**Synchronous servo motor with holding brake**

**Who needs it**
- Builders of robot and handling axes who drive a load directly, without a gearbox.
- The axis must hold its load when power fails.

**Performance**
- 31 Nm at standstill, 108 Nm peak, 3,000 rpm.
- Brake holds at least 80 Nm without power, up to its wear limit.
- Rotor inertia at most 120 kg cm², with the brake and without the coupling.
- 1,500 N across the coupling, with 20,000 h of bearing life at 3,000 rpm.

**Size and mass**
- At most 520 mm behind the flange face and 205 mm above the shaft axis.
- At most 105 mm from the axis to each side and below, cable entries excepted.
- At most 48 kg, with a point for a hoist.

**Environment and service**
- IP65, 40 °C, still air, no fan.
- Brake wear can be checked, and worn parts changed, with the motor on its machine and without losing the position zero.

**Must fit**
- Flange with the spigot and bolt circle of FF215, IEC 60072: spigot 180 j6, 4 mm high; four 14 mm holes on a 215 mm circle, on the diagonals.
- Shaft end 32 k6 x 58 mm, plain, centre thread M12, so that customers can fit other hubs.
- Supplied with one half of a backlash-free jaw coupling, size 38: 80 mm outside, four jaws 16 mm high.
- Our inverter: 400 V, 20.5 A continuous, 82 A peak; inputs for a two-pole resolver (7 V, 7 kHz) and PTC thermistors.
- Brake supply: 24 V DC, 15 A for 0.2 s, then 3 A.
- Screened hybrid power cable, 24 mm across, with M50 entry; signal cable, 10 mm, with M20 entry. Both leave on the right, seen from the drive end.

**Volume**
- 3,000 a year.

---

**Getting 31 Nm out of 20.5 A**

The inverter fixes the current, so the torque has to come from magnets and turns. I take a rotor 103 mm over its magnets and a stack 120 mm long. At standstill torque the shear in the gap is 31 / (2π x 0.0515² x 0.12) = 15.5 kPa, which a motor without a fan can bear.

The rotor has six poles of neodymium magnets, 4 mm thick, glued on a stack of electrical steel. They lie in four rows, each turned 5° from the last. The four steps divide one slot pitch of the 18-slot stator, 20°, evenly, so the cogging of the rows largely cancels. A glass bandage holds them. At 3,000 rpm each 37 g magnet pulls 0.037 x 0.0495 x 314² = 181 N, and all 24 put only about 12 MPa into the bandage. It is 104 mm across in a bore of 106, so the running gap is 1 mm.

For the winding I compare nine short coils on nine teeth with nine coils that each span a whole pole. The short ones save length at both ends, but their winding factor is 0.866. The same turns would give about 28 Nm where the full-pitch coils give 32.6, so I accept the longer ends. The heads lie in three tiers, reach 49 mm past the stack, and let all nine coils be alike. Each has 24 turns of four 1.06 mm wires: 20.5 / 3.53 = 5.8 A/mm².

I estimate 0.25 Wb of flux linkage a phase with the magnets at 100 °C. Torque is then 1.5 x 3 x 0.25 x 29 = 32.6 Nm. A stack of 110 mm would give 32.6 x 110 / 120 = 29.9 Nm, about 1 Nm short. At 3,000 rpm the line voltage from the magnets is 942 x 0.25 x 1.22 = 287 V, which leaves room under 400 V.

**Heat and the housing**

Most of the heat leaves through the housing's skin. A casting 350 mm long with 1.5° of draft would grow by 9 mm a side. An aluminium extrusion has no draft, brings its ribs and the four screw channels with it, and needs only sawing, boring, milling, drilling and tapping. It is 186 mm across.

The stator stack is 170.25 mm across and is shrunk into a bore of 170, which carries both torque and heat. Aluminium outgrows steel here by 0.002 mm a kelvin, so at 100 °C about 0.095 mm of grip remains; it is gone only at 149 °C. Thermistors in the winding trip at 150 °C, and the housing stays cooler than the winding.

Four M8 screws run the whole length and clamp housing and both end shields together. Short screws at each end would need eight threads instead of four. The price is that the housing grows more than the screws: each pulls 8 kN cold and 17 kN with the housing at 100 °C. On the thread's stress area of 36.6 mm² that is 464 MPa, so they are 42CrMo4.

**Where the brake goes**

At the drive end, the brake could be reached only with the motor off its machine. Its toothed hub, 39 mm across the roots, would not even pass over the 44 mm shaft there. So the brake sits behind the rear bearing, with the resolver behind it. A flat rear shield with a separate brake case would add a sealed joint. I make the rear shield a cup instead. It reaches into the housing, carries the rear bearing in its web, and centres the brake in its bore.

Six springs of 498 N press an armature on a lined disc. With two faces, a friction value of 0.3 and a mean radius of 52.3 mm, that gives 2 x 0.3 x 2,988 x 0.0523 = 94 Nm. At the wear limit the springs are 0.3 mm longer and give 90 Nm. With a friction value of 0.4 the torque reaches 125 Nm, and I size hub, key and disc for that.

Fixed spacers set the 0.3 mm stroke. A depth gauge reads it through three holes in the magnet body with only the rear cover off; at 0.6 mm the disc is changed. For that, three screws release magnet body, armature and resolver stator as one unit, once their leads are unplugged and unclipped in the terminal box. Nothing then holds the axis, so its load must be propped or pinned first. A dowel brings the unit back to the same angle, so the zero is kept.

The coil has two sections. The first draws about 12 A for 0.15 s to pull in, then both in series hold with 2.2 A. I estimate 3,700 N of pull across the worn stroke, against 2,850 N of springs.

**Shaft, bearings and coupling**

The worst side load acts at the middle of the jaws, 97.5 mm ahead of the front bearing's centre. With 298.5 mm between bearings, the front one takes 1,500 x 396 / 298.5 = 1,990 N, and about 2,040 N with its share of the rotor. A 6307 rated at 33.2 kN lasts (33.2 / 2.04)³ million turns, or about 23,900 h. It also locates the shaft. A 6206 behind floats against a wave spring, so the housing can grow.

The shaft is C45. At the front circlip groove, 33 mm across, bending is 1,500 x 85.4 / 3,528 = 36 MPa and peak torque adds 17 MPa in shear. Even tripled by the groove's notch, together they make 140 MPa, against some 250 that C45 bears in rotating bending. The brake's 125 Nm puts 47 MPa of shear into the 23.9 mm circlip groove ahead of its hub.

The shaft end is plain, so the coupling hub must grip by friction. Eight M5 screws at 6 Nm pull a steel ring up the hub's taper with some 48 kN. With friction of 0.12 that holds about 48,000 / 0.18 x 0.12 x 0.016 = 510 Nm, less what closing the slit neck takes. The peak is an estimated 119 Nm.

**Sealing and connections**

O-rings lie at both shields, the rear cover and the terminal box, and every one of these joints closes metal on metal, which also earths the pieces. The tie screws lie outside the seals. A shaft seal with a flinger ahead of it closes the drive end.

The winding's leads end ahead of the rear bearing and the brake's behind it. One opening would force the rear leads past the bearing, so the die-cast terminal box stands on two necks, one over each place. It stands 9 mm to the left, which draws the cable glands in. The power cable's screen is folded back under the gland's contact spring. Resolver, brake and thermistor leads end in keyed plugs with different numbers of ways.

**Processes and assembly**

At 3,000 a year the laminations are stamped, the end shields are gravity die cast in A356, and cover, box and lid are pressure die cast. Shaft, hubs, brake disc and magnet body are turned; friction plate and armature are laser cut and ground. Bearings, seals, resolver, magnets and terminals are bought.

The wound stator is shrunk into the housing. The rotor is built and balanced, and the flange shield is pressed on by its bearing's inner ring. The rotor then goes in from the front. Rear shield, tie screws, brake and resolver follow from behind, then the box, leads, rear cover and lid, and the coupling last.

**Check against the brief**

- Standstill torque: not shown. My estimate, 32.6 Nm with warm magnets, is only 5% over the need. The flux linkage is a guess, so it must be worked out from the magnetic circuit before release, and the torque is to be tested warm.
- Peak torque: estimated at 119 Nm; a stack of 110 mm would give 109 Nm, a thin margin. To be tested, also at full speed; whether 400 V can drive 82 A there must first be worked out from the winding's inductance.
- Speed: the magnets' 287 V leave room under 400 V; to be tested under load.
- Brake: met by calculation, 90 Nm at the wear limit against 80; the friction value is to be tested.
- Inertia: met by calculation, 105 kg cm² against 120, of which 84 lie in the stack's length with its magnets and shaft; to be tested.
- Bearing life: met by calculation, 23,900 h against 20,000; the grease's life when hot is to be tested.
- Size: met. 476 of 520 mm behind the flange face, 183.5 of 205 mm above the axis, 94 of 105 mm to the sides and below.
- Mass: estimated at 40 to 44 kg; to be weighed.
- Hoist point: met. The M10 eye sits near the flange, 195 mm ahead of the centre of mass and 125 mm above the axis at the hook, so on a single hook the motor hangs drive end up and pulls at some 57° to the eye's axis. A plain eye bolt allows 45°, so I take a swivel eye, rated for at least 100 kg from any side, on a seat 32 mm across. The motor still hangs tilted, so a second sling must level it.
- IP65: to be tested.
- 40 °C without a fan: I expect about 128 °C in the slots, in class 155 insulation; to be tested.
- Brake service on the machine: met for the gauging, the disc and the friction plate. Not shown for the armature: how its pressed-in spacers are drawn and refitted must be worked out. Missed for the toothed hub, which comes off only after the resolver's rotor, and for a new magnet body, on which the resolver's stator must be mounted afresh: the zero must then be set again. The manual must say how: with the load pinned and the inverter's output blocked, the resolver's angle is noted first, and its stator is turned in its clamps afterwards until it reads the same. How closely the zero then returns is to be tested. Neither miss is settled: the resolver's rotor needs a key and its carrier a dowel, or the buyer must be asked whether resetting will do.
- Flange: met in size, spigot 180 x 4 mm, four 14 mm holes on 215 mm; the spigot's j6 must still go on the drawing. Also met: shaft end, plain, 32 k6 x 58 mm with M12; coupling, 80 mm outside with four 16 mm jaws; two-pole resolver, 7 V and 7 kHz, and PTC thermistors; M50 and M20 entries on the right; brake supply, 12 A of 15, then 2.2 A of 3.

One weak spot must be covered from outside: there is no hand release, so the axis cannot be turned without 24 V, nor anyone caught by it freed. The manual must ask for a 24 V battery in the cabinet, with a button that springs back, to open the brake through its control unit, and warn that a load not held then falls. This hazard stays open until the buyer agrees to fit them; failing that, the brake needs a hand release.

Weak spots I accept: the brake's gap cannot be adjusted. The brake teeth have 0.15 mm of play, which lets a held shaft rock by 0.4°.

design.py (build123d, millimetres) builds the pieces and their assembly, and ends with product, the parts list, where each made piece names the folder of its shop programs. Its other words: bodies: what moves as one, the first standing still; joins: how the copies of a body hold; joints: a tree, each at 0 in the pose drawn; after: joints that move first; stops: copies that meet at the end of a range; springs: their two ends; cables: drawn only; order: each copy with the way it comes from, and how far; show: about six seconds of the product at work; stands: false if it is held, hung or bolted down; mounted: what a wall, door or bench holds; carries: the load of its use; yearly: how many are made in a year; spec: the ratings, loads, sizes and flows of such a product; drives: what moves each axis; tools: tool points with their payload. Part 1 of 3:

FILE: design.py
"""Synchronous servo motor, frame 112, with spring-applied brake, resolver, terminal box and jaw hub.

Pieces on the motor's axis are built along their own Z, with Y up. A station is the distance behind the flange face.
"""
from functools import cache
from math import acos, cos, degrees, radians, sin, sqrt, tan

from build123d import *


# ---------------------------------------------------------------- standards
PITCH = {3: 0.5, 4: 0.7, 5: 0.8, 6: 1, 8: 1.25, 10: 1.5, 12: 1.75}
TAP_DRILL = {3: 2.5, 4: 3.3, 5: 4.2, 6: 5, 8: 6.8, 10: 8.5, 12: 10.2}
CLEARANCE = {3: 3.4, 4: 4.5, 5: 5.5, 6: 6.6, 8: 9}
CAP_HEAD = {3: (5.5, 2.5), 4: (7, 3), 5: (8.5, 4), 6: (10, 5), 8: (13, 6)}  # ISO 4762: head, key
WASHER = {3: (3.2, 7, 0.5), 4: (4.3, 9, 0.8), 5: (5.3, 10, 1), 6: (6.4, 12, 1.6), 8: (8.4, 16, 1.6)}  # ISO 7089
LOCK_T, NUT_H, THIN_NUT_H = 0.5, 6.8, 4  # wave washer DIN 137, pressed flat; nuts M8
CIRCLIP = {25: (23.9, 1.2, 1.3, 3), 30: (28.6, 1.5, 1.6, 3.5), 35: (33, 1.5, 1.6, 3.9)}  # DIN 471: groove, thickness, slot, depth
DRILL_POINT, JIG_POINT = 140, 118
CAST_DRAFT, CAST_STOCK = 1.5, 2
SHIELD_STOCK, DIE_STOCK = 1.5, 0.5
SPIGOT_PLAY, BEARING_GRIP, PIN_GRIP, SEAT_PLAY = 0.07, 0.01, 0.03, 0.02
CORD, O_GROOVE_W, O_GROOVE_DEPTH = 2, 2.65, 1.6
EDGE_BREAK = 0.4  # on the cut edges of flange shield and housing that a hand meets

# ---------------------------------------------------------------- flange shield, IEC 60072 FF215
FLANGE_W, FLANGE_T, FLANGE_CLIP = 188, 13, 17
AXIS_Z = FLANGE_W / 2
SPIGOT_D, SPIGOT_H, BOLT_CIRCLE, BOLT_HOLE = 180, 4, 215, 14
DISH_R, DISH_DEPTH, SEAL_BOSS_R, SEAL_BOSS_AT = 83, 20, 34, 2
NECK_R, LUG_AT = 87, 47
EYE_AT, EYE_BOSS_W, EYE_THREAD, EYE_TURN, EYE_SUNK = 30, 42, 10, 74, 3
SEAL_D, SEAL_W, SEAL_AT = 52, 7, 2.5  # radial shaft seal DIN 3760, 35 x 52 x 7
FRONT_BEARING, FRONT_BEARING_AT = (35, 80, 21), 15  # 6307, the locating bearing
BORE_CLIP_GROOVE, BORE_CLIP_T, BORE_CLIP_SLOT = 83.5, 2.5, 2.65  # DIN 472, 80 x 2.5
FRONT_BOSS_R, FRONT_BOSS_END = 47, 43
FLINGER_D, FLINGER_AT, FLINGER_T, FLINGER_GRIP = 41.5, 1.5, 1.2, 0.05

# ---------------------------------------------------------------- stator housing
HOUSING_AT, HOUSING_L = 60, 350
BODY_R, CORNER_W, CORNER_CLIP = 93, 162, 12
STRIP_W, STRIP_FOOT_W = 78, 87
RIB_PITCH, RIB_GROOVES, RIB_GROOVE_R, RIB_GROOVE_DEPTH = 8.5, 6, 4.5, 3.5
FINE_GROOVES, FINE_GROOVE_R = (50, 55, 60, 65), 1.2
TIE, TIE_XY, TIE_L, TIE_HOLE = 8, 69, 390, 9.5
TIE_THREAD_L, TIE_SOCKET_DEPTH, TIE_SOCKET_DRILLED = 22, 4.4, 5  # each screw pulls 8 kN cold, 17 kN with the housing at 100 C
TIE_COUNTERBORE = (17, 10.5)  # in the rear shield, outside the cover's seal
HOUSING_BORE, SEAT_D, SEAT_L, SHIELD_SPIGOT_L = 168, 172, 9, 8
LEAD_SLOT, FRONT_LEADS_AT, REAR_LEADS_AT = (38, 12), 304, 424
BOX_SCREW, BOX_SCREW_X, BOX_SCREW_THREAD = 5, 28, 9
PAD_R, PAD_W = BODY_R - 0.5, 26  # milled pads for the box, left bare
DOWEL, DOWEL_XY, DOWEL_SUNK, DOWEL_ROOM = (4, 12), (36, 87), 7, (4.1, 6.5)  # ISO 2338, clocks each shield
GROMMET_L, GROMMET_WALL, GROMMET_GRIP = 26, 1.5, 0.3

# ---------------------------------------------------------------- rear shield and cover
SHIELD_AT = HOUSING_AT + HOUSING_L
SHIELD_L, COVER_L = 36, 30
SHIELD_END = SHIELD_AT + SHIELD_L
BLOCK_W, BLOCK_FROM, BLOCK_R = 174, 42, 8
REAR_BEARING, REAR_BEARING_AT = (30, 62, 16), 316  # 6206, the floating bearing
SHIM_T, WAVE_H, WAVE_T = 0.5, 3.5, 0.6
WEB_AT, BRAKE_AT, CUP_R, CUP_BORED_TO = 334, 344, (78.5, 82.8), 382  # the shield's cup, whose bore centres brake and resolver
REAR_BOSS_R, REAR_BOSS_AT, WEB_HOLE = 38, 312, 50
COVER_SEAT_D, COVER_PILOT_L, COVER_WALL, COVER_END_T = 176, 7, 4, 3
COVER_SCREW, COVER_THREAD_L, COVER_SCREW_XY, COVER_SUNK = 5, 12, (79, 50.5), 5.5
PLATE_SIZE, PLATE_CORNER, PLATE_Z = (32, 34, 0.5), 2, 61  # rating plate

# ---------------------------------------------------------------- stator and rotor: 18 slots, 6 poles
SHEET_T, SHEETS, STACK_AT = 0.5, 240, 122
STACK_L = SHEET_T * SHEETS
STATOR_D, STATOR_BORE = 170, 106
# Shrink fit; the housing goes on at 200 C. It outgrows the stack by 0.002 a kelvin, so it lets go only at 149 C;
# at 100 C the 0.095 that is left holds some 2000 Nm, and carries the winding's heat.
STATOR_GRIP = 0.25
SLOTS, FIRST_SLOT, TOOTH_W, SLOT_MOUTH, SLOT_FROM, SLOT_TO = 18, 50, 9.5, 3, 55, 73
SLOT_PITCH = 360 / SLOTS
LINER_T, LINER_CUFF, LINER_LAP, WEDGE_T, WEDGE_W = 0.3, 3, 5, 1.5, 9.6
COIL_SPAN, COIL_TIER, COIL_CLEAR, COIL_HEAD_R, HEAD_WRAP_T = 3 * SLOT_PITCH, 15, 4, (74, 82.5), 0.35
COIL_HEAD_H, SEPARATOR_T, SEPARATOR_FROM, LACING, LACING_LOOPS = 14.5, 0.22, 4, (3, 0.3), 9
POLES, MAGNET_ROWS, MAGNET_ARC, MAGNET_T, MAGNET_STAGGER = 6, 4, 50, 4, 5
ROTOR_D, ROTOR_HOLE, ROTOR_HOLE_R, BANDAGE_T, GLUE_LINE = 95, 15, 35, 0.5, 0.05
BALANCE_D, BALANCE_T = 101, 6

# ---------------------------------------------------------------- shaft
END_D, END_L, END_THREAD, END_THREAD_L = 32, 58, 12, 28  # shaft end 32 k6 x 58, centre hole DIN 332 D M12
END_GRIP, CORE_GRIP = 0.01, 0.06  # the rotor stack is shrunk on and holds some 2000 Nm; its key only clocks it
SHOULDER_D, CORE_D, COLLAR_D, COLLAR_L, REAR_D = 44, 45, 50, 3, 36
BRAKE_SEAT_D, BRAKE_SEAT_AT, TAIL_D, TAIL_AT, TAIL_END, TAIL_THREAD = 25, 337, 17, 420, 444, 6
ROTOR_KEY, ROTOR_KEY_SUNK = (14, 9, 100), 5.5  # DIN 6885 A
BRAKE_KEY, BRAKE_KEY_SUNK = (8, 7, 28), 4  # DIN 6885 A

# ---------------------------------------------------------------- brake, 90 Nm
# Six springs of 498 N on two faces at a mean radius of 52.3 give 94 Nm at a hot friction value of 0.3, and 90 Nm at the wear limit.
# Spacers fix the gap, so nothing is adjusted: when the armature's stroke has grown to 0.6, the disc is changed.
BRAKE_D, BRAKE_PLATE_D, FRICTION_T, FRICTION_BORE, ARMATURE_T, ARMATURE_BORE, AIR_GAP = 148, 147, 3.8, 70, 9.8, 60, 0.3
LINING_D, LINING_BORE, LINING_T, CARRIER_T, DISC_HUB_D, DISC_L = 118, 90, 2.5, 6, 57, 17
MODULE, TEETH, BACKLASH, BRAKE_HUB_L, BRAKE_HUB_AT = 2, 22, 0.15, 30, 348
DISC_AT = BRAKE_AT + FRICTION_T + LINING_T
ARMATURE_AT = DISC_AT + CARRIER_T + LINING_T
MAGNET_BODY_AT = ARMATURE_AT + ARMATURE_T + AIR_GAP
MAGNET_BODY_L, MAGNET_BODY_BORE, COIL_POCKET_R, COIL_POCKET_DEPTH = 36, 54, (46, 59), 27
POTTING_T, BRAKE_LEAD_HOLE, BRAKE_COIL_L = 1, 7, 25
INSULATOR_T, INSULATOR_PLAY, INSULATOR_HOLE = LINER_T, 0.8, 6
COIL_SEAT = COIL_POCKET_DEPTH - INSULATOR_T
SPRINGS, SPRING_R, SPRING_D, SPRING_WIRE, SPRING_COILS, SPRING_POCKET, SPRING_POCKET_DEPTH, SPRING_FREE = 6, 37, 14, 2.8, 6, 14.5, 28, 35
BRAKE_SCREW, BRAKE_SCREW_R, BRAKE_SCREW_ANGLES, BRAKE_SCREW_L = 6, 66.5, (30, 150, 270), 70
SPACER_D, SPACER_BORE, SPACER_COLLAR, SPACER_SUNK, SPACER_GRIP, SPACER_GUIDE = 10, 6.4, (12, 6), 8, 0.02, 10.2
GAUGE_HOLE, GAUGE_BESIDE = 5, 20  # a depth gauge reads the armature's stroke through the magnet body, beside each spacer
BRAKE_DOWEL, BRAKE_DOWEL_ANGLE = (6, 45), 210  # ISO 2338: the magnet body goes back to the same angle, and the resolver keeps its zero
DOWEL_SLOT, DOWEL_SLOT_DEPTH = (7, BRAKE_DOWEL[0] + SEAT_PLAY), 12  # along the radius: the cup centres the magnet body, and the dowel only clocks it

# ---------------------------------------------------------------- resolver, size 21
RESOLVER_D, RESOLVER_L, RESOLVER_ROTOR_D, RESOLVER_GAP = 52.4, 26, 33, 0.3
CUP_PLAY, CARRIER_PLAY = 0.03, 0.01  # H7/h6 and H7/j6: with its seats' and the bearing's play the resolver is off centre by 0.05 at most
RESOLVER_SHIM, RESOLVER_WARM = (17, 24, 0.5), 0.15  # the shim is picked to leave the cold stator so far ahead: half of what the warm housing moves it
RESOLVER_ROTOR_AT = TAIL_AT + RESOLVER_SHIM[2]
RESOLVER_AT = RESOLVER_ROTOR_AT - RESOLVER_WARM
CARRIER_AT = MAGNET_BODY_AT + MAGNET_BODY_L
CARRIER_FLANGE_D, CARRIER_FLANGE_T, CARRIER_D, CARRIER_BORE, CARRIER_PILOT_L = 92, 5, 68, 47, 3
CARRIER_SCREW, CARRIER_SCREW_R, CLAMP_SCREW, CLAMP_R, CLAMP_D, CLAMP_STEP = 4, 39.5, 3, 30, 12, 1.5
CARRIER_THREAD_L, CLAMP_THREAD_L, CLAMP_DRAW, CLAMP_T = 9, 8, 0.2, 2
CARRIER_L = RESOLVER_AT + RESOLVER_L - CLAMP_STEP - CARRIER_AT

# ---------------------------------------------------------------- jaw hub with clamping ring, size 38
HUB_D, HUB_AT, HUB_FLANGE_T, HUB_L = 80, -64, 14, 39
JAWS, JAW_H, JAW_BORE, JAW_FLANK = 4, 16, 41, ((20, 16), (30, 11.5), (41, 14.5))  # flank: radius, half angle
JAW_LEAD, HUB_LIP_D = 1.5, 28  # the tips lead into the spider; the lip stops on the shaft's end
RING_D, RING_GAP, TAPER_D = 78, 1, (45, 42)
HUB_PLAY, TAPER_GRIP, HUB_SLIT, SLIT_ROOT = 0.025, 0.09, 1.5, 2
HUB_SCREW, HUB_SCREW_R, HUB_SCREW_SPREAD, HUB_COUNTERBORE = 5, 32, 20, (9.5, 8)

# ---------------------------------------------------------------- terminal box and lid
BOX_W, BOX_L, BOX_H, BOX_R = 150, 182, 64, 7
BOX_X, BOX_Y, BOX_Z = -9, 350, AXIS_Z + 103  # the box stands off centre, away from its glands
BOX_FLOOR, BOX_WALL, OUTER_DRAFT, INNER_DRAFT = 3.5, 5.8, 0.75, 1.4
STEP_W, STEP_H, LEDGE_W, LEDGE_Z = 8, 36, 0.8, 60
NECK_H, NECK_SIZE = BOX_Z - AXIS_Z - PAD_R, (73, 23)  # two necks stand on the pads, metal on metal
NECK_SEAL, NECK_GROOVE = (50, 8.4), (2.5, 1.5)  # an O-ring round slot and screws: straight and radius; width and depth
BOX_SEAT_D, BOX_SEAT_Z = 11.5, -4.5  # bare spot faces under the box's screws
NECK_YS = (FRONT_LEADS_AT - BOX_Y, REAR_LEADS_AT - BOX_Y)
LID_W, LID_L, LID_H, LID_SEAT, LID_WALL, LID_NOTCH = 152, 184, 15, 7, 3, 11
LID_SCREW, LID_SCREW_XY, LID_PANEL = 6, (68, 84), (104, 62, 0.5)
GASKET_T, GASKET_SEATED, LAND_CLIP = 2, 1.5, 22.5  # 50 Shore, squeezed by a quarter when the lid's four corner lands meet the rim
GASKET_SINK = (GASKET_T - GASKET_SEATED) / 2
GLAND_FACE_X = 74
POWER_GLAND, POWER_GLAND_YZ, POWER_CABLE_D = 50, (41, 31), 24  # M50 x 1.5, EN 60423
SIGNAL_GLAND, SIGNAL_GLAND_YZ, SIGNAL_CABLE_D = 20, (-10, 26), 10  # M20 x 1.5, EN 60423
GLAND_PITCH, HOSE_D = 1.5, 38
GLAND_PAD = (-28, 69, 1.2)  # from, to, and how much thicker the wall is at the glands
BOSS_TOP = 16  # posts for the terminals
BOARD_XY, BOARD_SCREW_X, STUD_PITCH, BOARD_T, STUD = (-8, -6), 46, 26, 10, 8
EARTH_XY, EARTH_SCREW = (-42, 52), 6
BRACKET_Y, BRACKET_SIZE, BRACKET_T, BRACKET_SCREW_X = -71, (114, 20), 3, 51.5
WAY_PITCH, STRIP_H, STRIP_ENTRY_Y, SIGNAL_STRIP, BRAKE_STRIP = 5, 17, 6, (10, -15), (3, 32)  # ways and x
PLUGS = {"Resolver": (SIGNAL_STRIP, 0, 6), "Thermistor": (SIGNAL_STRIP, 8, 2), "Brake": (BRAKE_STRIP, 0, 3)}  # strip, first way, ways
PLUG_T, PLUG_H, PLUG_SUNK, PLUG_GRIP, PLUG_KEY, PLUG_PIN, PIN_SUNK = 6, 13, 5, 0.06, 1.2, (2, 13), 3
CLIP_X, CLIP_YS, CLIP_BORE, CLIP_T, CLIP_W, CLIP_REACH = -54, (30, -36), 7, 1.2, 10, 9.5  # P-clips keep the signal leads at the wall
STUD_FOOT = 3
LUG_T, MOTOR_LUG, SUPPLY_LUG, EARTH_LUG = 1.1, (8, 14, 14, 6, 5.6), (8, 14, 17, 8, 6.7), (6, 11, 17, 8, 6.7)  # DIN 46234: stud, ring, length, barrel's length and size

CORNERS = [(1, 1), (-1, 1), (-1, -1), (1, -1)]
TIE_PLACES = [(sx * TIE_XY, sy * TIE_XY) for sx, sy in CORNERS]


# ================================================================ sketches that several pieces use
def polar(r, angle):
    return r * cos(radians(angle)), r * sin(radians(angle))


def outline(points, plane=Plane.XY):
    """A closed outline; a third number rounds that corner."""
    with BuildSketch(plane) as sketch:
        with BuildLine():
            Polyline([p[:2] for p in points], close=True)
        make_face()
        for p in points:
            if len(p) > 2:
                fillet(sketch.vertices().sort_by_distance((*p[:2], 0))[0], p[2])
    return sketch.sketch


def section(points):
    """Half a section of (radius, z), to be revolved about Z."""
    return outline(points, Plane.XZ)


def ring_section(bore, outside, z0, z1, edge=0.0):
    a, b = bore / 2, outside / 2
    if not edge:
        return section([(a, z0), (b, z0), (b, z1), (a, z1)])
    return section([(a + edge, z0), (b - edge, z0), (b, z0 + edge), (b, z1 - edge), (b - edge, z1), (a + edge, z1), (a, z1 - edge), (a, z0 + edge)])


def sector(inner, outer, a0, a1):
    with BuildSketch() as sketch:
        with BuildLine():
            ThreePointArc(*(polar(outer, a) for a in (a0, (a0 + a1) / 2, a1)))
            Line(polar(outer, a1), polar(inner, a1))
            ThreePointArc(*(polar(inner, a) for a in (a1, (a0 + a1) / 2, a0)))
            Line(polar(inner, a0), polar(outer, a0))
        make_face()
    return sketch.sketch


def four_corners(points):
    """The points of one corner, mirrored into a whole outline."""
    return [(sx * x, sy * y, *r) for sx, sy in CORNERS for x, y, *r in points[::sx * sy]]


def clipped_square(width, clip):
    return four_corners([(width / 2, width / 2 - clip), (width / 2 - clip, width / 2)])


def drill_depth(thread, depth):
    return depth + 3 * PITCH[thread]


@cache
def tapped_hole(thread, depth):
    """A blind thread down from z = 0, with its core hole and the drill's point."""
    core, deep = TAP_DRILL[thread] / 2, drill_depth(thread, depth)
    with BuildPart() as hole:
        revolve(section([(0, 0), (thread / 2, 0), (thread / 2, -depth), (core, -depth), (core, -deep), (0, -deep - core / tan(radians(DRILL_POINT / 2)))]), Axis.Z)
    return hole.part


def jig_hole(d, depth):
    """A blind hole up from z = 0, with the drill's point."""
    with BuildPart() as hole:
        revolve(section([(0, 0), (d / 2, 0), (d / 2, depth), (0, depth + d / 2 / tan(radians(JIG_POINT / 2)))]), Axis.Z)
    return hole.part


def face_at(part, z):
    """The largest flat face at that height."""
    return part.faces().filter_by(Plane.XY).filter_by_position(Axis.Z, z - 0.01, z + 0.01).sort_by(SortBy.AREA)[-1]


def top_face(station):
    """A place on the top strip, with z pointing up."""
    return Location((0, BODY_R, station), (-90, 0, 0))


def box_pad(station, x=0):
    return top_face(station) * Pos(x, 0, PAD_R - BODY_R)


def body_outline():
    """The housing's outline without its grooves: a round body, four corners and the strip on top."""
    with BuildSketch() as sketch:
        Circle(BODY_R - 0.2)
        Polygon(*clipped_square(CORNER_W, CORNER_CLIP), align=None)
        add(outline([(STRIP_FOOT_W / 2, CORNER_W / 2), (STRIP_W / 2, BODY_R), (-STRIP_W / 2, BODY_R), (-STRIP_FOOT_W / 2, CORNER_W / 2)]))
        fillet(sketch.vertices(), 1.5)
    return sketch.sketch


def rear_outline(inset=0.0):
    """Rear shield and cover: the round body between two square blocks."""
    with BuildSketch() as sketch:
        Circle(BODY_R - 0.2 - inset)
        with Locations(*[(0, s * (BLOCK_W / 2 + BLOCK_FROM) / 2) for s in (1, -1)]):
            Rectangle(BLOCK_W - 2 * inset, BLOCK_W / 2 - BLOCK_FROM - 2 * inset)
        fillet([v for v in sketch.vertices() if min(abs(v.X), abs(v.Y)) > 70], BLOCK_R - inset)
        fillet([v for v in sketch.vertices() if abs(abs(v.Y) - BLOCK_FROM - inset) < 0.01], 1.6)
    return sketch.sketch


def spigot_groove(d, z):
    return ring_section(d - 2 * O_GROOVE_DEPTH, d + 2, z - O_GROOVE_W / 2, z + O_GROOVE_W / 2)


# ================================================================ flange shield
SHIELD_SPIGOT_R = (SEAT_D - SPIGOT_PLAY) / 2
FRONT_SPIGOT_END = HOUSING_AT + SHIELD_SPIGOT_L
FRONT_O_RING_AT = HOUSING_AT + 3.5
EYE_SPOT_D, EYE_THREAD_L, EYE_BOSS_UNDER = 32, 19.5, 0.1
BORE_CLIP_AT = FRONT_BEARING_AT + FRONT_BEARING[2]
FLANGE_FRONT = [(DISH_R - 3, -SPIGOT_H), (SPIGOT_D / 2 - 0.8, -SPIGOT_H), (SPIGOT_D / 2, 0.8 - SPIGOT_H), (SPIGOT_D / 2, 0), (126, 0)]
FLANGE_REAR = [(78, FRONT_SPIGOT_END), (SHIELD_SPIGOT_R - 0.8, FRONT_SPIGOT_END), (SHIELD_SPIGOT_R, FRONT_SPIGOT_END - 1.5), (SHIELD_SPIGOT_R, HOUSING_AT), (110, HOUSING_AT)]
BEARING_BORE = [(FRONT_BEARING[1] / 2 + 1, FRONT_BOSS_END), (FRONT_BEARING[1] / 2, FRONT_BOSS_END - 1), (FRONT_BEARING[1] / 2, FRONT_BEARING_AT),
                (35, FRONT_BEARING_AT), (35, FRONT_BEARING_AT - 3.5), (SEAL_D / 2 - 1.5, FRONT_BEARING_AT - 3.5)]
SEAL_BORE = [(SEAL_D / 2 + 0.5, SEAL_BOSS_AT), (SEAL_D / 2, SEAL_BOSS_AT + 1), (SEAL_D / 2, SEAL_AT + SEAL_W), (SEAL_D / 2 - 1.5, SEAL_AT + SEAL_W),
             (SEAL_D / 2 - 1.5, FRONT_BEARING_AT - 3.5)]
SEAL_BOSS_EDGE = [(SEAL_BOSS_R - 0.5, SEAL_BOSS_AT), (SEAL_BOSS_R + 0.4, SEAL_BOSS_AT + 0.9)]  # an edge break that runs out in the boss's fillet


def flange_outline():
    return outline([(*p, 2) for p in clipped_square(FLANGE_W, FLANGE_CLIP)])


@cache
def flange_casting():
    front, back, end = -SPIGOT_H - CAST_STOCK, HOUSING_AT + CAST_STOCK, FRONT_SPIGOT_END + CAST_STOCK
    with BuildPart() as hollow:  # the room behind the dish
        revolve(section([(0, FRONT_BEARING_AT + CAST_STOCK), (37, FRONT_BEARING_AT + CAST_STOCK, 3), (38, FRONT_BOSS_END + CAST_STOCK), (FRONT_BOSS_R, FRONT_BOSS_END + CAST_STOCK),
                         (FRONT_BOSS_R + 1, 12, 3), (63, DISH_DEPTH + 6, 8), (80.5, DISH_DEPTH + 7, 5), (82, end), (82, end + 1), (0, end + 1)]), Axis.Z)
        with BuildSketch(Plane.XY.offset(DISH_DEPTH)):
            with Locations((0, 76)):
                SlotOverall(40, 21, rotation=90)
        extrude(amount=EYE_AT + 10 - DISH_DEPTH, taper=2, mode=Mode.SUBTRACT)
    with BuildPart() as gussets:
        revolve(section([(80, LUG_AT - 8), (BODY_R - 2.2, LUG_AT - 8), (BODY_R - 1, LUG_AT - 0.3, 5), (BODY_R + 6, LUG_AT + 0.1), (BODY_R + 6, LUG_AT + 1), (80, LUG_AT + 1)]), Axis.Z)
        extrude(Plane.XY.offset(LUG_AT + 0.5) * outline(clipped_square(CORNER_W - 1, CORNER_CLIP)), -12, mode=Mode.INTERSECT)
    with BuildPart() as casting:
        extrude(Plane.XY.offset(FLANGE_T) * flange_outline(), -FLANGE_T - CAST_STOCK, taper=CAST_DRAFT)
        extrude(Plane.XY.offset(LUG_AT) * body_outline(), back - LUG_AT, taper=CAST_DRAFT)
        revolve(section([(0, front), (SPIGOT_D / 2 + 1.4, front), (SPIGOT_D / 2 + 1.6, -CAST_STOCK, 1.6), (SPIGOT_D / 2 + 3.4, -CAST_STOCK), (SPIGOT_D / 2 + 2, FLANGE_T), (NECK_R, FLANGE_T, 3),
                         (BODY_R - 1, LUG_AT), (BODY_R - 2, back), (SEAT_D / 2 + 2.2, back, 2), (SEAT_D / 2 + 1.8, end), (0, end)]), Axis.Z)
        add(gussets.part)
        with BuildSketch(Plane.XZ.offset(EYE_BOSS_UNDER - BODY_R)):
            with Locations((0, EYE_AT + 1)):
                Circle(EYE_BOSS_W / 2)
                Rectangle(EYE_BOSS_W, LUG_AT + 2 - EYE_AT - 1, align=(Align.CENTER, Align.MIN))
        extrude(amount=12)
        revolve(section([(0, front - 1), (DISH_R + 0.3, front - 1), (DISH_R - 2.5, DISH_DEPTH, 8), (66, DISH_DEPTH, 6), (57, 7, 22), (SEAL_BOSS_R + 0.2, SEAL_BOSS_AT + 1.5, 1.6),
                         (SEAL_BOSS_R - 0.5, SEAL_BOSS_AT - CAST_STOCK), (22.5, SEAL_BOSS_AT - CAST_STOCK), (22, FRONT_BEARING_AT + 3), (0, FRONT_BEARING_AT + 3)]), Axis.Z, mode=Mode.SUBTRACT)
        add(hollow.part, mode=Mode.SUBTRACT)
    return casting.part


def make_flange_shield():
    with BuildPart() as shield:
        add(flange_casting())
        revolve(section([*FLANGE_FRONT, (126, -10), (DISH_R - 3, -10)]), Axis.Z, mode=Mode.SUBTRACT)
        revolve(section([*FLANGE_REAR, (110, 75), (78, 75)]), Axis.Z, mode=Mode.SUBTRACT)
        revolve(spigot_groove(SEAT_D, FRONT_O_RING_AT), Axis.Z, mode=Mode.SUBTRACT)
        revolve(section([(0, 50), (FRONT_BOSS_R + 2, 50), (FRONT_BOSS_R + 2, FRONT_BOSS_END), *BEARING_BORE[:-1], *SEAL_BORE[::-1],
                         *SEAL_BOSS_EDGE, (SEAL_BOSS_R + 2, SEAL_BOSS_AT), (SEAL_BOSS_R + 2, -5), (0, -5)]), Axis.Z, mode=Mode.SUBTRACT)
        revolve(ring_section(70, BORE_CLIP_GROOVE, BORE_CLIP_AT, BORE_CLIP_AT + BORE_CLIP_SLOT), Axis.Z, mode=Mode.SUBTRACT)
        with Locations((0, 0, FLANGE_T / 2)), PolarLocations(BOLT_CIRCLE / 2, 4, 45):
            Cylinder(BOLT_HOLE / 2, FLANGE_T + 2, mode=Mode.SUBTRACT)
        with Locations((0, 0, HOUSING_AT - 7)), GridLocations(2 * TIE_XY, 2 * TIE_XY, 2, 2):
            Cylinder(TIE / 2, 18, mode=Mode.SUBTRACT)
        with Locations((*DOWEL_XY, HOUSING_AT)):
            Hole(DOWEL_ROOM[0] / 2, DOWEL_ROOM[1])
        with Locations(top_face(EYE_AT) * Pos(0, 0, -EYE_SUNK)):
            Cylinder(EYE_SPOT_D / 2, 10, align=(Align.CENTER, Align.CENTER, Align.MIN), mode=Mode.SUBTRACT)
            add(tapped_hole(EYE_THREAD, EYE_THREAD_L), mode=Mode.SUBTRACT)
        rims = [*(face_at(shield, z).outer_wire() for z in (0, HOUSING_AT)), *face_at(shield, -SPIGOT_H).inner_wires()]
        circles = shield.edges().filter_by(GeomType.CIRCLE)
        bolt_holes = circles.filter_by(lambda edge: abs(edge.radius - BOLT_HOLE / 2) < 0.01)
        eye_seat = circles.filter_by(lambda edge: abs(edge.radius - EYE_SPOT_D / 2) < 0.01).group_by(Axis.Y)[-1]
        chamfer([*(edge for rim in rims for edge in rim.edges()), *bolt_holes, *eye_seat], EDGE_BREAK)
    return shield.part


# ================================================================ stator housing
STATOR_STOP = STACK_AT + STACK_L - HOUSING_AT
HOUSING_FRONT_BORE = [(SEAT_D / 2 + 0.6, 0), (SEAT_D / 2, 1.5), (SEAT_D / 2, SEAT_L), (STATOR_D / 2, SEAT_L + 2), (STATOR_D / 2, STATOR_STOP), (HOUSING_BORE / 2 - 1, STATOR_STOP)]
HOUSING_REAR_BORE = [(SEAT_D / 2 + 0.6, HOUSING_L), (SEAT_D / 2, HOUSING_L - 1.5), (SEAT_D / 2, HOUSING_L - SEAT_L), (HOUSING_BORE / 2 - 1, HOUSING_L - SEAT_L)]


@cache
def housing_profile():
    with BuildSketch() as profile:
        add(body_outline())
        with Locations(*[polar(BODY_R + RIB_GROOVE_R - RIB_GROOVE_DEPTH, side + (k - (RIB_GROOVES - 1) / 2) * RIB_PITCH) for side in (0, 180, 270) for k in range(RIB_GROOVES)]):
            Circle(RIB_GROOVE_R, mode=Mode.SUBTRACT)
        with Locations(*[(sx * a, sy * b) for sx, sy in CORNERS for g in FINE_GROOVES for a, b in ((g, CORNER_W / 2), (CORNER_W / 2, g))]):
            Circle(FINE_GROOVE_R, mode=Mode.SUBTRACT)
        Circle(HOUSING_BORE / 2, mode=Mode.SUBTRACT)
        with GridLocations(2 * TIE_XY, 2 * TIE_XY, 2, 2):
            Circle(TIE_HOLE / 2, mode=Mode.SUBTRACT)
    return profile.sketch


def make_stator_housing():
    with BuildPart() as housing:
        extrude(housing_profile(), HOUSING_L)
        chamfer([edge for z in (0, HOUSING_L) for edge in face_at(housing, z).outer_wire().edges()], EDGE_BREAK)
        for bore in (HOUSING_FRONT_BORE, HOUSING_REAR_BORE):
            revolve(section([*bore, (bore[-1][0], bore[0][1])]), Axis.Z, mode=Mode.SUBTRACT)
        with BuildSketch(Plane(top_face(FRONT_LEADS_AT - HOUSING_AT))):
            SlotOverall(*LEAD_SLOT)
        extrude(amount=-16, mode=Mode.SUBTRACT)
        with Locations(box_pad(FRONT_LEADS_AT - HOUSING_AT)):
            Box(STRIP_FOOT_W, PAD_W, 2, align=(Align.CENTER, Align.CENTER, Align.MIN), mode=Mode.SUBTRACT)
        with Locations(*[box_pad(FRONT_LEADS_AT - HOUSING_AT, s * BOX_SCREW_X) for s in (1, -1)]):
            add(tapped_hole(BOX_SCREW, BOX_SCREW_THREAD), mode=Mode.SUBTRACT)
        with Locations((*DOWEL_XY, 0), Location((*DOWEL_XY, HOUSING_L), (180, 0, 0))):
            add(jig_hole(DOWEL[0] - PIN_GRIP, DOWEL_SUNK + 1), mode=Mode.SUBTRACT)
    return housing.part


# ================================================================ rear shield; its z = 0 bears on the housing
WEB_Z, BRAKE_Z, REAR_BOSS_Z = WEB_AT - SHIELD_AT, BRAKE_AT - SHIELD_AT, REAR_BOSS_AT - SHIELD_AT
SPRING_SEAT_Z = REAR_BEARING_AT + REAR_BEARING[2] + SHIM_T + WAVE_H - SHIELD_AT
REAR_O_RING_Z, COVER_O_RING_Z = -3.5, SHIELD_L + 3.5
BRAKE_DOWEL_XY = polar(BRAKE_SCREW_R, BRAKE_DOWEL_ANGLE)
SHIELD_FRONT = [(CUP_R[1] + 0.7, -SHIELD_SPIGOT_L), (SHIELD_SPIGOT_R - 0.8, -SHIELD_SPIGOT_L), (SHIELD_SPIGOT_R, 1.5 - SHIELD_SPIGOT_L), (SHIELD_SPIGOT_R, 0), (124, 0)]
SHIELD_BORE = [(REAR_BEARING[1] / 2 + 1, REAR_BOSS_Z), (REAR_BEARING[1] / 2 + 0.01, REAR_BOSS_Z + 1), (REAR_BEARING[1] / 2 + 0.01, SPRING_SEAT_Z), (WEB_HOLE / 2, SPRING_SEAT_Z), (WEB_HOLE / 2, BRAKE_Z)]
PILOT_R, PILOT_END = COVER_SEAT_D / 2 - 0.05, SHIELD_L + COVER_PILOT_L
COVER_PILOT = [(PILOT_R - 0.6, PILOT_END), (PILOT_R, PILOT_END - 1), (PILOT_R, SHIELD_L), (124, SHIELD_L)]
CUP_BORE_R, CUP_MOUTH_Z = (BRAKE_D + CUP_PLAY) / 2, CUP_BORED_TO - SHIELD_AT
BRAKE_SEAT = [(CUP_BORE_R + 1.2, CUP_MOUTH_Z + 4), (CUP_BORE_R, CUP_MOUTH_Z), (CUP_BORE_R, BRAKE_Z), (WEB_HOLE / 2 - 1, BRAKE_Z)]
COVER_SCREW_PLACES = [(sx * COVER_SCREW_XY[0], sy * COVER_SCREW_XY[1]) for sx, sy in CORNERS]


@cache
def shield_casting():
    stock = SHIELD_STOCK
    with BuildPart() as casting:
        loft([Plane.XY.offset(z) * rear_outline((z + stock) * tan(radians(CAST_DRAFT))) for z in (-stock, SHIELD_L + stock)], ruled=True)
        extrude(outline([(STRIP_W / 2 + 3, 84), (STRIP_W / 2, PAD_R + CAST_STOCK), (-STRIP_W / 2, PAD_R + CAST_STOCK), (-STRIP_W / 2 - 3, 84)], Plane.XY.offset(-stock)), SHIELD_L + 2 * stock, taper=CAST_DRAFT)
        revolve(section([(0, REAR_BOSS_Z - stock), (REAR_BOSS_R, REAR_BOSS_Z - stock), (REAR_BOSS_R + 1, WEB_Z, 4), (CUP_R[0], WEB_Z, 4), (CUP_R[1], -SHIELD_SPIGOT_L - stock, 1.6),
                         (SEAT_D / 2 + 1.2, -SHIELD_SPIGOT_L - stock), (SEAT_D / 2 + 1.6, -stock, 2), (BODY_R - 2, -stock), (BODY_R - 2, 0), (0, 0)]), Axis.Z)
        revolve(section([(0, SHIELD_L), (PILOT_R + 3.3, SHIELD_L), (PILOT_R + 3.3, SHIELD_L + stock), (PILOT_R + 1.4, SHIELD_L + stock, 1.6), (PILOT_R + 1.1, PILOT_END + stock), (0, PILOT_END + stock)]), Axis.Z)
        revolve(section([(0, REAR_BOSS_Z - 3), (29.8, REAR_BOSS_Z - 3), (28.8, SPRING_SEAT_Z - stock, 2), (23, SPRING_SEAT_Z - stock), (23.5, BRAKE_Z + CAST_STOCK),
                         (CUP_BORE_R - 2, BRAKE_Z + CAST_STOCK, 2), (CUP_BORE_R - 1.3, CUP_MOUTH_Z - 1, 2), (CUP_BORE_R + 2.5, CUP_MOUTH_Z + 3, 2), (CUP_BORE_R + 4.8, REAR_LEADS_AT - SHIELD_AT + 7, 8),
                         (PILOT_R - 4.5, SHIELD_L - 6, 8), (PILOT_R - 4, PILOT_END + 3), (0, PILOT_END + 3)]), Axis.Z, mode=Mode.SUBTRACT)
    return casting.part


def make_rear_shield():
    with BuildPart() as shield:
        add(shield_casting())
        revolve(section([(SHIELD_FRONT[0][0], -12), *SHIELD_FRONT, (124, -12)]), Axis.Z, mode=Mode.SUBTRACT)
        revolve(spigot_groove(SEAT_D, REAR_O_RING_Z), Axis.Z, mode=Mode.SUBTRACT)
        revolve(section([(0, REAR_BOSS_Z - 5), (REAR_BOSS_R + 2, REAR_BOSS_Z - 5), (REAR_BOSS_R + 2, REAR_BOSS_Z), *SHIELD_BORE, *BRAKE_SEAT[-2::-1],
                         (BRAKE_SEAT[0][0], PILOT_END), *COVER_PILOT, (124, PILOT_END + 3), (0, PILOT_END + 3)]), Axis.Z, mode=Mode.SUBTRACT)
        revolve(spigot_groove(COVER_SEAT_D, COVER_O_RING_Z), Axis.Z, mode=Mode.SUBTRACT)
        with Locations((0, PAD_R + 5, SHIELD_L / 2)):
            Box(STRIP_W + 10, 10, SHIELD_L + 10, mode=Mode.SUBTRACT)
        with Locations((0, 0, SHIELD_L)):
            with GridLocations(2 * TIE_XY, 2 * TIE_XY, 2, 2):
                CounterBoreHole(CLEARANCE[TIE] / 2, TIE_COUNTERBORE[0] / 2, TIE_COUNTERBORE[1])
            with Locations(*COVER_SCREW_PLACES):
                add(tapped_hole(COVER_SCREW, COVER_THREAD_L), mode=Mode.SUBTRACT)
        with Locations(DOWEL_XY):
            add(jig_hole(*DOWEL_ROOM), mode=Mode.SUBTRACT)
        with Locations(*[(*polar(BRAKE_SCREW_R, a), WEB_Z + 5) for a in BRAKE_SCREW_ANGLES]):
            Cylinder(BRAKE_SCREW / 2, 14, mode=Mode.SUBTRACT)
        with Locations((*BRAKE_DOWEL_XY, WEB_Z + 5)):
            Cylinder((BRAKE_DOWEL[0] - PIN_GRIP) / 2, 14, mode=Mode.SUBTRACT)
        with BuildSketch(Plane(top_face(REAR_LEADS_AT - SHIELD_AT))):
            SlotOverall(*LEAD_SLOT)
        extrude(amount=-20, mode=Mode.SUBTRACT)
        with Locations(*[box_pad(REAR_LEADS_AT - SHIELD_AT, s * BOX_SCREW_X) for s in (1, -1)]):
            add(tapped_hole(BOX_SCREW, BOX_SCREW_THREAD), mode=Mode.SUBTRACT)
    return shield.part


# ================================================================ rear cover; its z = 0 bears on the shield
COVER_INSET = 1
COVER_ROOM_R = COVER_SEAT_D / 2 - DIE_STOCK
COVER_SEAT = [(COVER_SEAT_D / 2 + 0.6, 0), (COVER_SEAT_D / 2, 1.5), (COVER_SEAT_D / 2, COVER_PILOT_L + 0.5), (COVER_SEAT_D / 2 - 1.5, COVER_PILOT_L + 1)]


def cover_pocket(inset, sx, sy):
    """Cores out a corner, outside the wall that the O-ring seals on"""
    side, low = BLOCK_W / 2 - COVER_INSET - COVER_WALL - inset, COVER_SCREW_XY[1] + 6 + inset
    with BuildSketch() as sketch:
        with Locations((sx * side / 2, sy * (side + low) / 2)):
            Rectangle(side, side - low)
        Circle(COVER_ROOM_R + COVER_WALL + inset, mode=Mode.SUBTRACT)
        fillet(sketch.vertices(), 2.6 - inset)
    return sketch.sketch


@cache
def cover_casting():
    deep, hole, lean = COVER_L - COVER_END_T, CLEARANCE[COVER_SCREW] / 2, tan(radians(2))
    with BuildPart() as room:
        revolve(section([(0, -DIE_STOCK), (COVER_ROOM_R, -DIE_STOCK), (COVER_ROOM_R - deep * lean, deep), (0, deep)]), Axis.Z)
        for corner in CORNERS:
            loft([Plane.XY.offset(z) * cover_pocket(z * lean, *corner) for z in (-DIE_STOCK, deep)], ruled=True)
        fillet([edge for face in room.faces().group_by(Axis.Z)[-1] for edge in face.edges()], 1.5)
    with BuildPart() as casting:
        loft([Plane.XY.offset(z) * rear_outline(COVER_INSET + z * tan(radians(1))) for z in (-DIE_STOCK, COVER_L)], ruled=True)
        add(room.part, mode=Mode.SUBTRACT)
        with Locations(*[(*p, -DIE_STOCK) for p in COVER_SCREW_PLACES]):
            Cone(hole + 0.9, hole, COVER_L - COVER_SUNK + DIE_STOCK, align=(Align.CENTER, Align.CENTER, Align.MIN), mode=Mode.SUBTRACT)
        with Locations(*[(*p, COVER_L) for p in COVER_SCREW_PLACES]):
            Cone(4.6, 4.95, COVER_SUNK, align=(Align.CENTER, Align.CENTER, Align.MAX), mode=Mode.SUBTRACT)
    return casting.part


def make_rear_cover():
    with BuildPart() as cover:
        add(cover_casting())
        revolve(section([(0, -1), (124, -1), (124, 0), *COVER_SEAT, (0, COVER_SEAT[-1][1])]), Axis.Z, mode=Mode.SUBTRACT)
    return cover.part


def make_rating_plate():
    with BuildPart() as plate:
        with BuildSketch():
            RectangleRounded(*PLATE_SIZE[:2], PLATE_CORNER)
        extrude(amount=PLATE_SIZE[2])
    return plate.part


def make_tie_screw():
    """Head and socket to ISO 4762, on a shank longer than the standard's."""
    head, key = CAP_HEAD[TIE]
    with BuildPart() as screw:
        revolve(shank(TIE, TIE_L), Axis.Z)
        Cylinder(head / 2, TIE, align=(Align.CENTER, Align.CENTER, Align.MIN))
        with Locations(Location((0, 0, TIE), (180, 0, 0))):
            add(jig_hole(key, TIE_SOCKET_DRILLED), mode=Mode.SUBTRACT)
        with BuildSketch(Plane.XY.offset(TIE)):
            RegularPolygon(key / 2, 6, major_radius=False)
        extrude(amount=-TIE_SOCKET_DEPTH, mode=Mode.SUBTRACT)
    return screw.part


# ================================================================ stator
def slot_half_width(x):
    """The teeth have parallel sides."""
    half = radians(SLOT_PITCH / 2)
    return x * tan(half) - TOOTH_W / 2 / cos(half)


def slot_points(start, inset=0.0):
    end = SLOT_TO - inset
    return [(start, inset - slot_half_width(start)), (end, inset - slot_half_width(end), 2.5 - inset), (end, slot_half_width(end) - inset, 2.5 - inset), (start, slot_half_width(start) - inset)]


SLOT_PUNCH = [(STATOR_BORE / 2 - 1, -SLOT_MOUTH / 2), (SLOT_FROM, -SLOT_MOUTH / 2), *slot_points(SLOT_FROM), (SLOT_FROM, SLOT_MOUTH / 2), (STATOR_BORE / 2 - 1, SLOT_MOUTH / 2)]
NOTCH_FROM, NOTCH_W = 83, 4  # behind a tooth; clocks the sheets in the stacking and shrinking fixtures
LINER_FROM = SLOT_FROM + WEDGE_T
BAR_FROM = LINER_FROM + 2 * LINER_T
WRAP_R = COIL_HEAD_R[1] + SEPARATOR_T + 0.04
COIL_REACH = COIL_CLEAR + 2 * COIL_TIER  # of the middle phase, past the stack


def make_stator_lamination():
    with BuildPart() as sheet:
        with BuildSketch():
            Circle((STATOR_D + STATOR_GRIP) / 2)
            Circle(STATOR_BORE / 2, mode=Mode.SUBTRACT)
            with PolarLocations(0, SLOTS, FIRST_SLOT):
                add(outline(SLOT_PUNCH), mode=Mode.SUBTRACT)
            with Locations((NOTCH_FROM, 0)):
                Rectangle(10, NOTCH_W, align=(Align.MIN, Align.CENTER), mode=Mode.SUBTRACT)
        extrude(amount=SHEET_T)
    return sheet.part


def make_slot_liner():
    """Closed all round the wires: its two edges are folded over each other, under the wedge."""
    fold = LINER_FROM + LINER_T
    with BuildPart() as liner:
        with BuildSketch():
            add(outline(slot_points(LINER_FROM, 0.02)))
            add(outline(slot_points(BAR_FROM, LINER_T)), mode=Mode.SUBTRACT)
            with Locations((fold, LINER_LAP / 2)):
                Rectangle(2 * LINER_T, LINER_LAP, align=(Align.MAX, Align.MIN), mode=Mode.SUBTRACT)
            add(outline([(fold, -LINER_LAP / 2), *((x, LINER_T - slot_half_width(x)) for x in (fold, BAR_FROM)), (BAR_FROM, -LINER_LAP / 2)]), mode=Mode.SUBTRACT)
        extrude(amount=STACK_L + 2 * LINER_CUFF)
    return liner.part


def make_slot_wedge():
    with BuildPart() as wedge:
        Box(WEDGE_T, WEDGE_W, STACK_L + 2 * LINER_CUFF, align=(Align.MIN, Align.CENTER, Align.MIN))
    return wedge.part


def make_stator_coil():
    # 24 turns of four wires 1.06, as one solid; the phases' heads lie in three tiers, so that all nine coils are alike
    length = STACK_L + 2 * COIL_REACH
    bar = slot_points(BAR_FROM, LINER_T)
    with BuildPart() as head:
        with BuildSketch():
            add(sector(*COIL_HEAD_R, -3.5, COIL_SPAN + 3.5))
            with PolarLocations(0, 2, 0, 2 * COIL_SPAN):
                with Locations((SLOT_FROM + 3, 0)):
                    Rectangle(COIL_HEAD_R[0] + 2 - SLOT_FROM - 3, 9, align=(Align.MIN, Align.CENTER))
        extrude(amount=COIL_HEAD_H)
    with BuildPart() as coil:
        with BuildSketch(Plane.XY.offset(2)):
            with PolarLocations(0, 2, 0, 2 * COIL_SPAN):
                add(outline(bar))
        extrude(amount=length - 4)
        with Locations((0, 0, 0), (0, 0, length - COIL_HEAD_H)):
            add(head.part)
    return coil.part


HEAD_WRAP_L = 3 * COIL_TIER + 1

def make_phase_separator():
    """Tape round a coil's head from leg to leg: wherever two phases cross, one of them at least is taped."""
    inner, outer = COIL_HEAD_R[0] - 0.02, COIL_HEAD_R[1] + 0.02
    with BuildPart() as tape:
        with BuildSketch(Plane.XY.offset(-SEPARATOR_T)):
            add(sector(inner - SEPARATOR_T, outer + SEPARATOR_T, SEPARATOR_FROM, COIL_SPAN - SEPARATOR_FROM))
        extrude(amount=COIL_HEAD_H + 2 * SEPARATOR_T)
        revolve(ring_section(2 * inner, 2 * outer, 0, COIL_HEAD_H), Axis.Z, mode=Mode.SUBTRACT)
    return tape.part


def make_head_wrap():
    """Insulates an end winding from the housing."""
    return make_ring(2 * WRAP_R, 2 * (WRAP_R + HEAD_WRAP_T), HEAD_WRAP_L)


def make_head_lacing():
    """Runs round an end winding, with a loop round its heads behind every second tooth."""
    (width, thick), inner, outer = LACING, COIL_HEAD_R[0] - SEPARATOR_T - 0.04, WRAP_R + HEAD_WRAP_T + 0.02
    with BuildPart() as loop:
        with BuildSketch(Plane.XZ):
            with Locations(((inner + outer) / 2, HEAD_WRAP_L / 2)):
                Rectangle(outer - inner + 2 * thick, HEAD_WRAP_L + 2 * (SEPARATOR_T + thick))
                Rectangle(outer - inner, HEAD_WRAP_L + 2 * SEPARATOR_T, mode=Mode.SUBTRACT)
        revolve(axis=Axis.Z, revolution_arc=degrees(width / outer))
    with BuildPart() as lacing:
        revolve(ring_section(2 * outer + thick, 2 * outer + 3 * thick, (HEAD_WRAP_L - width) / 2, (HEAD_WRAP_L + width) / 2), Axis.Z)
        with PolarLocations(0, LACING_LOOPS, FIRST_SLOT + (SLOT_PITCH - degrees(width / outer)) / 2):
            add(loop.part)
    return lacing.part


def make_thermistor():
    with BuildPart() as bead:
        revolve(section([(0, 0), (1.5, 0, 1), (1.5, 12, 1), (0, 12)]), Axis.Z)
    return bead.part


def make_star_point():
    with BuildPart() as sleeve:
        revolve(section([(0, 0), (4, 0, 2), (4, 18), (0, 18)]), Axis.Z)
    return sleeve.part


# ================================================================ rotor
CORE_FROM, CORE_TO = STACK_AT - BALANCE_T - 1, STACK_AT + STACK_L
REAR_PLATE_AT = CORE_TO + COLLAR_L  # the stack stops on the collar's front, the rear balancing plate on its back
REAR_PLATE_TO = REAR_PLATE_AT + BALANCE_T + 1
END_R, FRONT_SEAT_R, CORE_R = (END_D + END_GRIP) / 2, (FRONT_BEARING[0] + BEARING_GRIP) / 2, CORE_D / 2
REAR_SEAT_R, BRAKE_SEAT_R, TAIL_R = (REAR_BEARING[0] + BEARING_GRIP) / 2, BRAKE_SEAT_D / 2 - 0.01, TAIL_D / 2 - 0.01
SHAFT_FRONT = [(END_R - 1, -END_L), (END_R, 1 - END_L), (END_R, 0), (FRONT_SEAT_R - 0.6, 0), (FRONT_SEAT_R, 1.5), (FRONT_SEAT_R, BORE_CLIP_AT), (SHOULDER_D / 2 - 0.5, BORE_CLIP_AT),
               (SHOULDER_D / 2, BORE_CLIP_AT + 0.5), (SHOULDER_D / 2, CORE_FROM - 2), (CORE_R, CORE_FROM), (CORE_R, CORE_TO), (COLLAR_D / 2, CORE_TO)]
SHAFT_REAR = [(TAIL_R - 0.5, TAIL_END), (TAIL_R, TAIL_END - 0.5), (TAIL_R, TAIL_AT), (BRAKE_SEAT_R - 1, TAIL_AT), (BRAKE_SEAT_R, TAIL_AT - 1), (BRAKE_SEAT_R, BRAKE_SEAT_AT),
              (REAR_SEAT_R - 0.8, BRAKE_SEAT_AT), (REAR_SEAT_R, BRAKE_SEAT_AT - 0.8), (REAR_SEAT_R, REAR_BEARING_AT), (REAR_D / 2 - 0.5, REAR_BEARING_AT), (REAR_D / 2, REAR_BEARING_AT - 0.5),
              (REAR_D / 2, REAR_PLATE_TO + 6), (CORE_R - 0.5, REAR_PLATE_TO + 2), (CORE_R, REAR_PLATE_TO), (CORE_R, REAR_PLATE_AT), (COLLAR_D / 2, REAR_PLATE_AT)]
CLIP_GROOVES = [(35, FRONT_BEARING_AT - CIRCLIP[35][2]), (30, REAR_BEARING_AT + REAR_BEARING[2]), (25, BRAKE_HUB_AT - CIRCLIP[25][2]), (25, BRAKE_HUB_AT + BRAKE_HUB_L)]
KEYWAYS = [(ROTOR_KEY, CORE_D / 2, ROTOR_KEY_SUNK, STACK_AT + STACK_L / 2), (BRAKE_KEY, BRAKE_SEAT_D / 2, BRAKE_KEY_SUNK, BRAKE_HUB_AT + BRAKE_HUB_L / 2)]
END_CENTRE_D, TAIL_CENTRE_D, TAIL_THREAD_L = 18, 9, 16


def key_seat(r, sunk, station):
    """The floor of a keyway, on the shaft's +X side, with its own x along the shaft."""
    return Plane(origin=(r - sunk, 0, station), x_dir=(0, 0, 1), z_dir=(1, 0, 0))


def make_shaft():
    with BuildPart() as shaft:
        revolve(section([(0, END_CENTRE_D / 2 * sqrt(3) - END_L), (END_CENTRE_D / 2, -END_L), *SHAFT_FRONT, *SHAFT_REAR[::-1], (TAIL_CENTRE_D / 2, TAIL_END), (0, TAIL_END - TAIL_CENTRE_D / 2 * sqrt(3))]), Axis.Z)
        for d, z in CLIP_GROOVES:
            revolve(ring_section(CIRCLIP[d][0], d + 1, z, z + CIRCLIP[d][2]), Axis.Z, mode=Mode.SUBTRACT)
        for (width, height, length), *seat in KEYWAYS:
            with BuildSketch(key_seat(*seat)):
                SlotOverall(length, width)
            extrude(amount=height, mode=Mode.SUBTRACT)
        with Locations(Location((0, 0, -END_L), (180, 0, 0))):
            add(tapped_hole(END_THREAD, END_THREAD_L), mode=Mode.SUBTRACT)
        with Locations((0, 0, TAIL_END)):
            add(tapped_hole(TAIL_THREAD, TAIL_THREAD_L), mode=Mode.SUBTRACT)
    return shaft.part


def make_key(width, height, length):
    with BuildPart() as key:
        with BuildSketch():
            SlotOverall(length, width)
        extrude(amount=height)
        chamfer(key.edges().filter_by(Axis.Z, reverse=True), 0.4)
    return key.part


ROTOR_BORE, ROTOR_NOTCH = CORE_D - CORE_GRIP, (ROTOR_KEY[0] + 0.05, CORE_D / 2 + 3.8)
ROTOR_HOLES = [polar(ROTOR_HOLE_R, (k + 0.5) * 360 / POLES) for k in range(POLES)]


def make_rotor_lamination():
    with BuildPart() as sheet:
        with BuildSketch():
            Circle(ROTOR_D / 2)
            Circle(ROTOR_BORE / 2, mode=Mode.SUBTRACT)
            Rectangle(ROTOR_NOTCH[1], ROTOR_NOTCH[0], align=(Align.MIN, Align.CENTER), mode=Mode.SUBTRACT)
            with Locations(*ROTOR_HOLES):
                Circle(ROTOR_HOLE / 2, mode=Mode.SUBTRACT)
        extrude(amount=SHEET_T)
    return sheet.part


def make_balancing_plate():
    with BuildPart() as plate:
        revolve(ring_section(CORE_D - CORE_GRIP, BALANCE_D, 0, BALANCE_T, 0.6), Axis.Z)
    return plate.part


MAGNET_L = STACK_L / MAGNET_ROWS


def make_magnet():
    with BuildPart() as magnet:
        extrude(sector(ROTOR_D / 2 + GLUE_LINE, ROTOR_D / 2 + MAGNET_T, -MAGNET_ARC / 2, MAGNET_ARC / 2), MAGNET_L - 2 * GLUE_LINE)
    return magnet.part


def make_bandage():
    with BuildPart() as bandage:
        revolve(ring_section(ROTOR_D + 2 * (MAGNET_T + 0.02), ROTOR_D + 2 * (MAGNET_T + BANDAGE_T), 0, STACK_L), Axis.Z)
    return bandage.part


# ================================================================ bearings and seals
def ball_track(bore, outside):
    """Radius of the track and of a ball."""
    return (bore + outside) / 4, round(0.15 * (outside - bore), 1)


def make_inner_ring(bore, outside, width):
    """With its balls."""
    track, ball = ball_track(bore, outside)
    with BuildPart() as ring:
        revolve(section([(bore / 2, 0, 1), (track - 0.6 * ball, 0), (track - 0.6 * ball, width), (bore / 2, width, 1)]), Axis.Z)
        with Locations((0, 0, width / 2)), PolarLocations(track, 8, 22.5):
            Sphere(ball, rotation=(0, 90, 0))
    return ring.part


def make_outer_ring(bore, outside, width):
    """With its two seals."""
    track, ball = ball_track(bore, outside)
    a, b, c = track - 0.6 * ball + 0.05, track + 0.6 * ball, outside / 2
    with BuildPart() as ring:
        revolve(section([(a, 0.6), (b, 0.6), (b, 0), (c, 0, 1), (c, width, 1), (b, width), (b, width - 0.6), (a, width - 0.6),
                         (a, width - 1.8), (b, width - 1.8), (b, 1.8), (a, 1.8)]), Axis.Z)
        with Locations((0, 0, width / 2)):
            Torus(track, ball + 0.04, mode=Mode.SUBTRACT)
    return ring.part


def make_shaft_circlip(d):
    groove, thickness, _, depth = CIRCLIP[d]
    with BuildPart() as clip:
        with BuildSketch():
            with Locations((-0.6, 0)):
                Circle(groove / 2 + depth - 0.6)
            with Locations(*[polar(d / 2 + 1.8, s * 12) for s in (1, -1)]):
                Circle(2.6)
                Circle(1, mode=Mode.SUBTRACT)
            Circle(groove / 2, mode=Mode.SUBTRACT)
            Rectangle(d, 1.5, align=(Align.MIN, Align.CENTER), mode=Mode.SUBTRACT)
        extrude(amount=thickness)
    return clip.part


def make_bore_circlip():
    with BuildPart() as clip:
        with BuildSketch():
            Circle(BORE_CLIP_GROOVE / 2)
            with Locations((1.5, 0)):
                Circle(BORE_CLIP_GROOVE / 2 - 5.5, mode=Mode.SUBTRACT)
            with Locations(*[polar(35.5, s * 16) for s in (1, -1)]):
                Circle(4)
                Circle(1.5, mode=Mode.SUBTRACT)
            Rectangle(BORE_CLIP_GROOVE, 14, align=(Align.MIN, Align.CENTER), mode=Mode.SUBTRACT)
        extrude(amount=BORE_CLIP_T)
    return clip.part


WAVE_RING, WAVE_PRELOAD = (52, 61), 0.2


def make_wave_spring():
    rise = (WAVE_H + WAVE_PRELOAD - WAVE_T) / 2
    crests = [(x, rise + rise * cos(radians(x * 360 / 28))) for x in range(-35, 36, 7)]
    with BuildPart() as spring:
        with BuildSketch(Plane.XZ):
            with BuildLine():
                low = Spline(crests)
                high = Spline([(x, z + WAVE_T) for x, z in crests])
                Line(low @ 0, high @ 0)
                Line(low @ 1, high @ 1)
            make_face()
        extrude(amount=35, both=True)
        revolve(ring_section(*WAVE_RING, -1, WAVE_H + 1), Axis.Z, mode=Mode.INTERSECT)
    return spring.part


def make_ring(bore, outside, thickness):
    with BuildPart() as ring:
        revolve(ring_section(bore, outside, 0, thickness), Axis.Z)
    return ring.part


def make_shaft_seal():
    lip, rim = FRONT_BEARING[0] / 2 - 0.3, SEAL_D / 2 + 0.1
    with BuildPart() as seal:
        revolve(section([(lip + 0.5, 0.6), (21, 0.6), (21.5, 0), (rim, 0, 0.5), (rim, SEAL_W - 0.8), (rim - 0.5, SEAL_W), (rim - 1.8, SEAL_W), (rim - 1.8, 2), (lip + 2.6, 2),
                         (lip + 2.6, 6), (lip + 1, 6), (lip, 4.8), (lip + 1.2, 2)]), Axis.Z)
    return seal.part


def make_flinger():
    bore, rim = (FRONT_BEARING[0] - FLINGER_GRIP) / 2, FLINGER_D / 2
    with BuildPart() as ring:
        revolve(section([(bore, 0), (bore + 0.8, 0), (rim, FLINGER_T - 0.5), (rim, FLINGER_T), (bore, FLINGER_T)]), Axis.Z)
    return ring.part
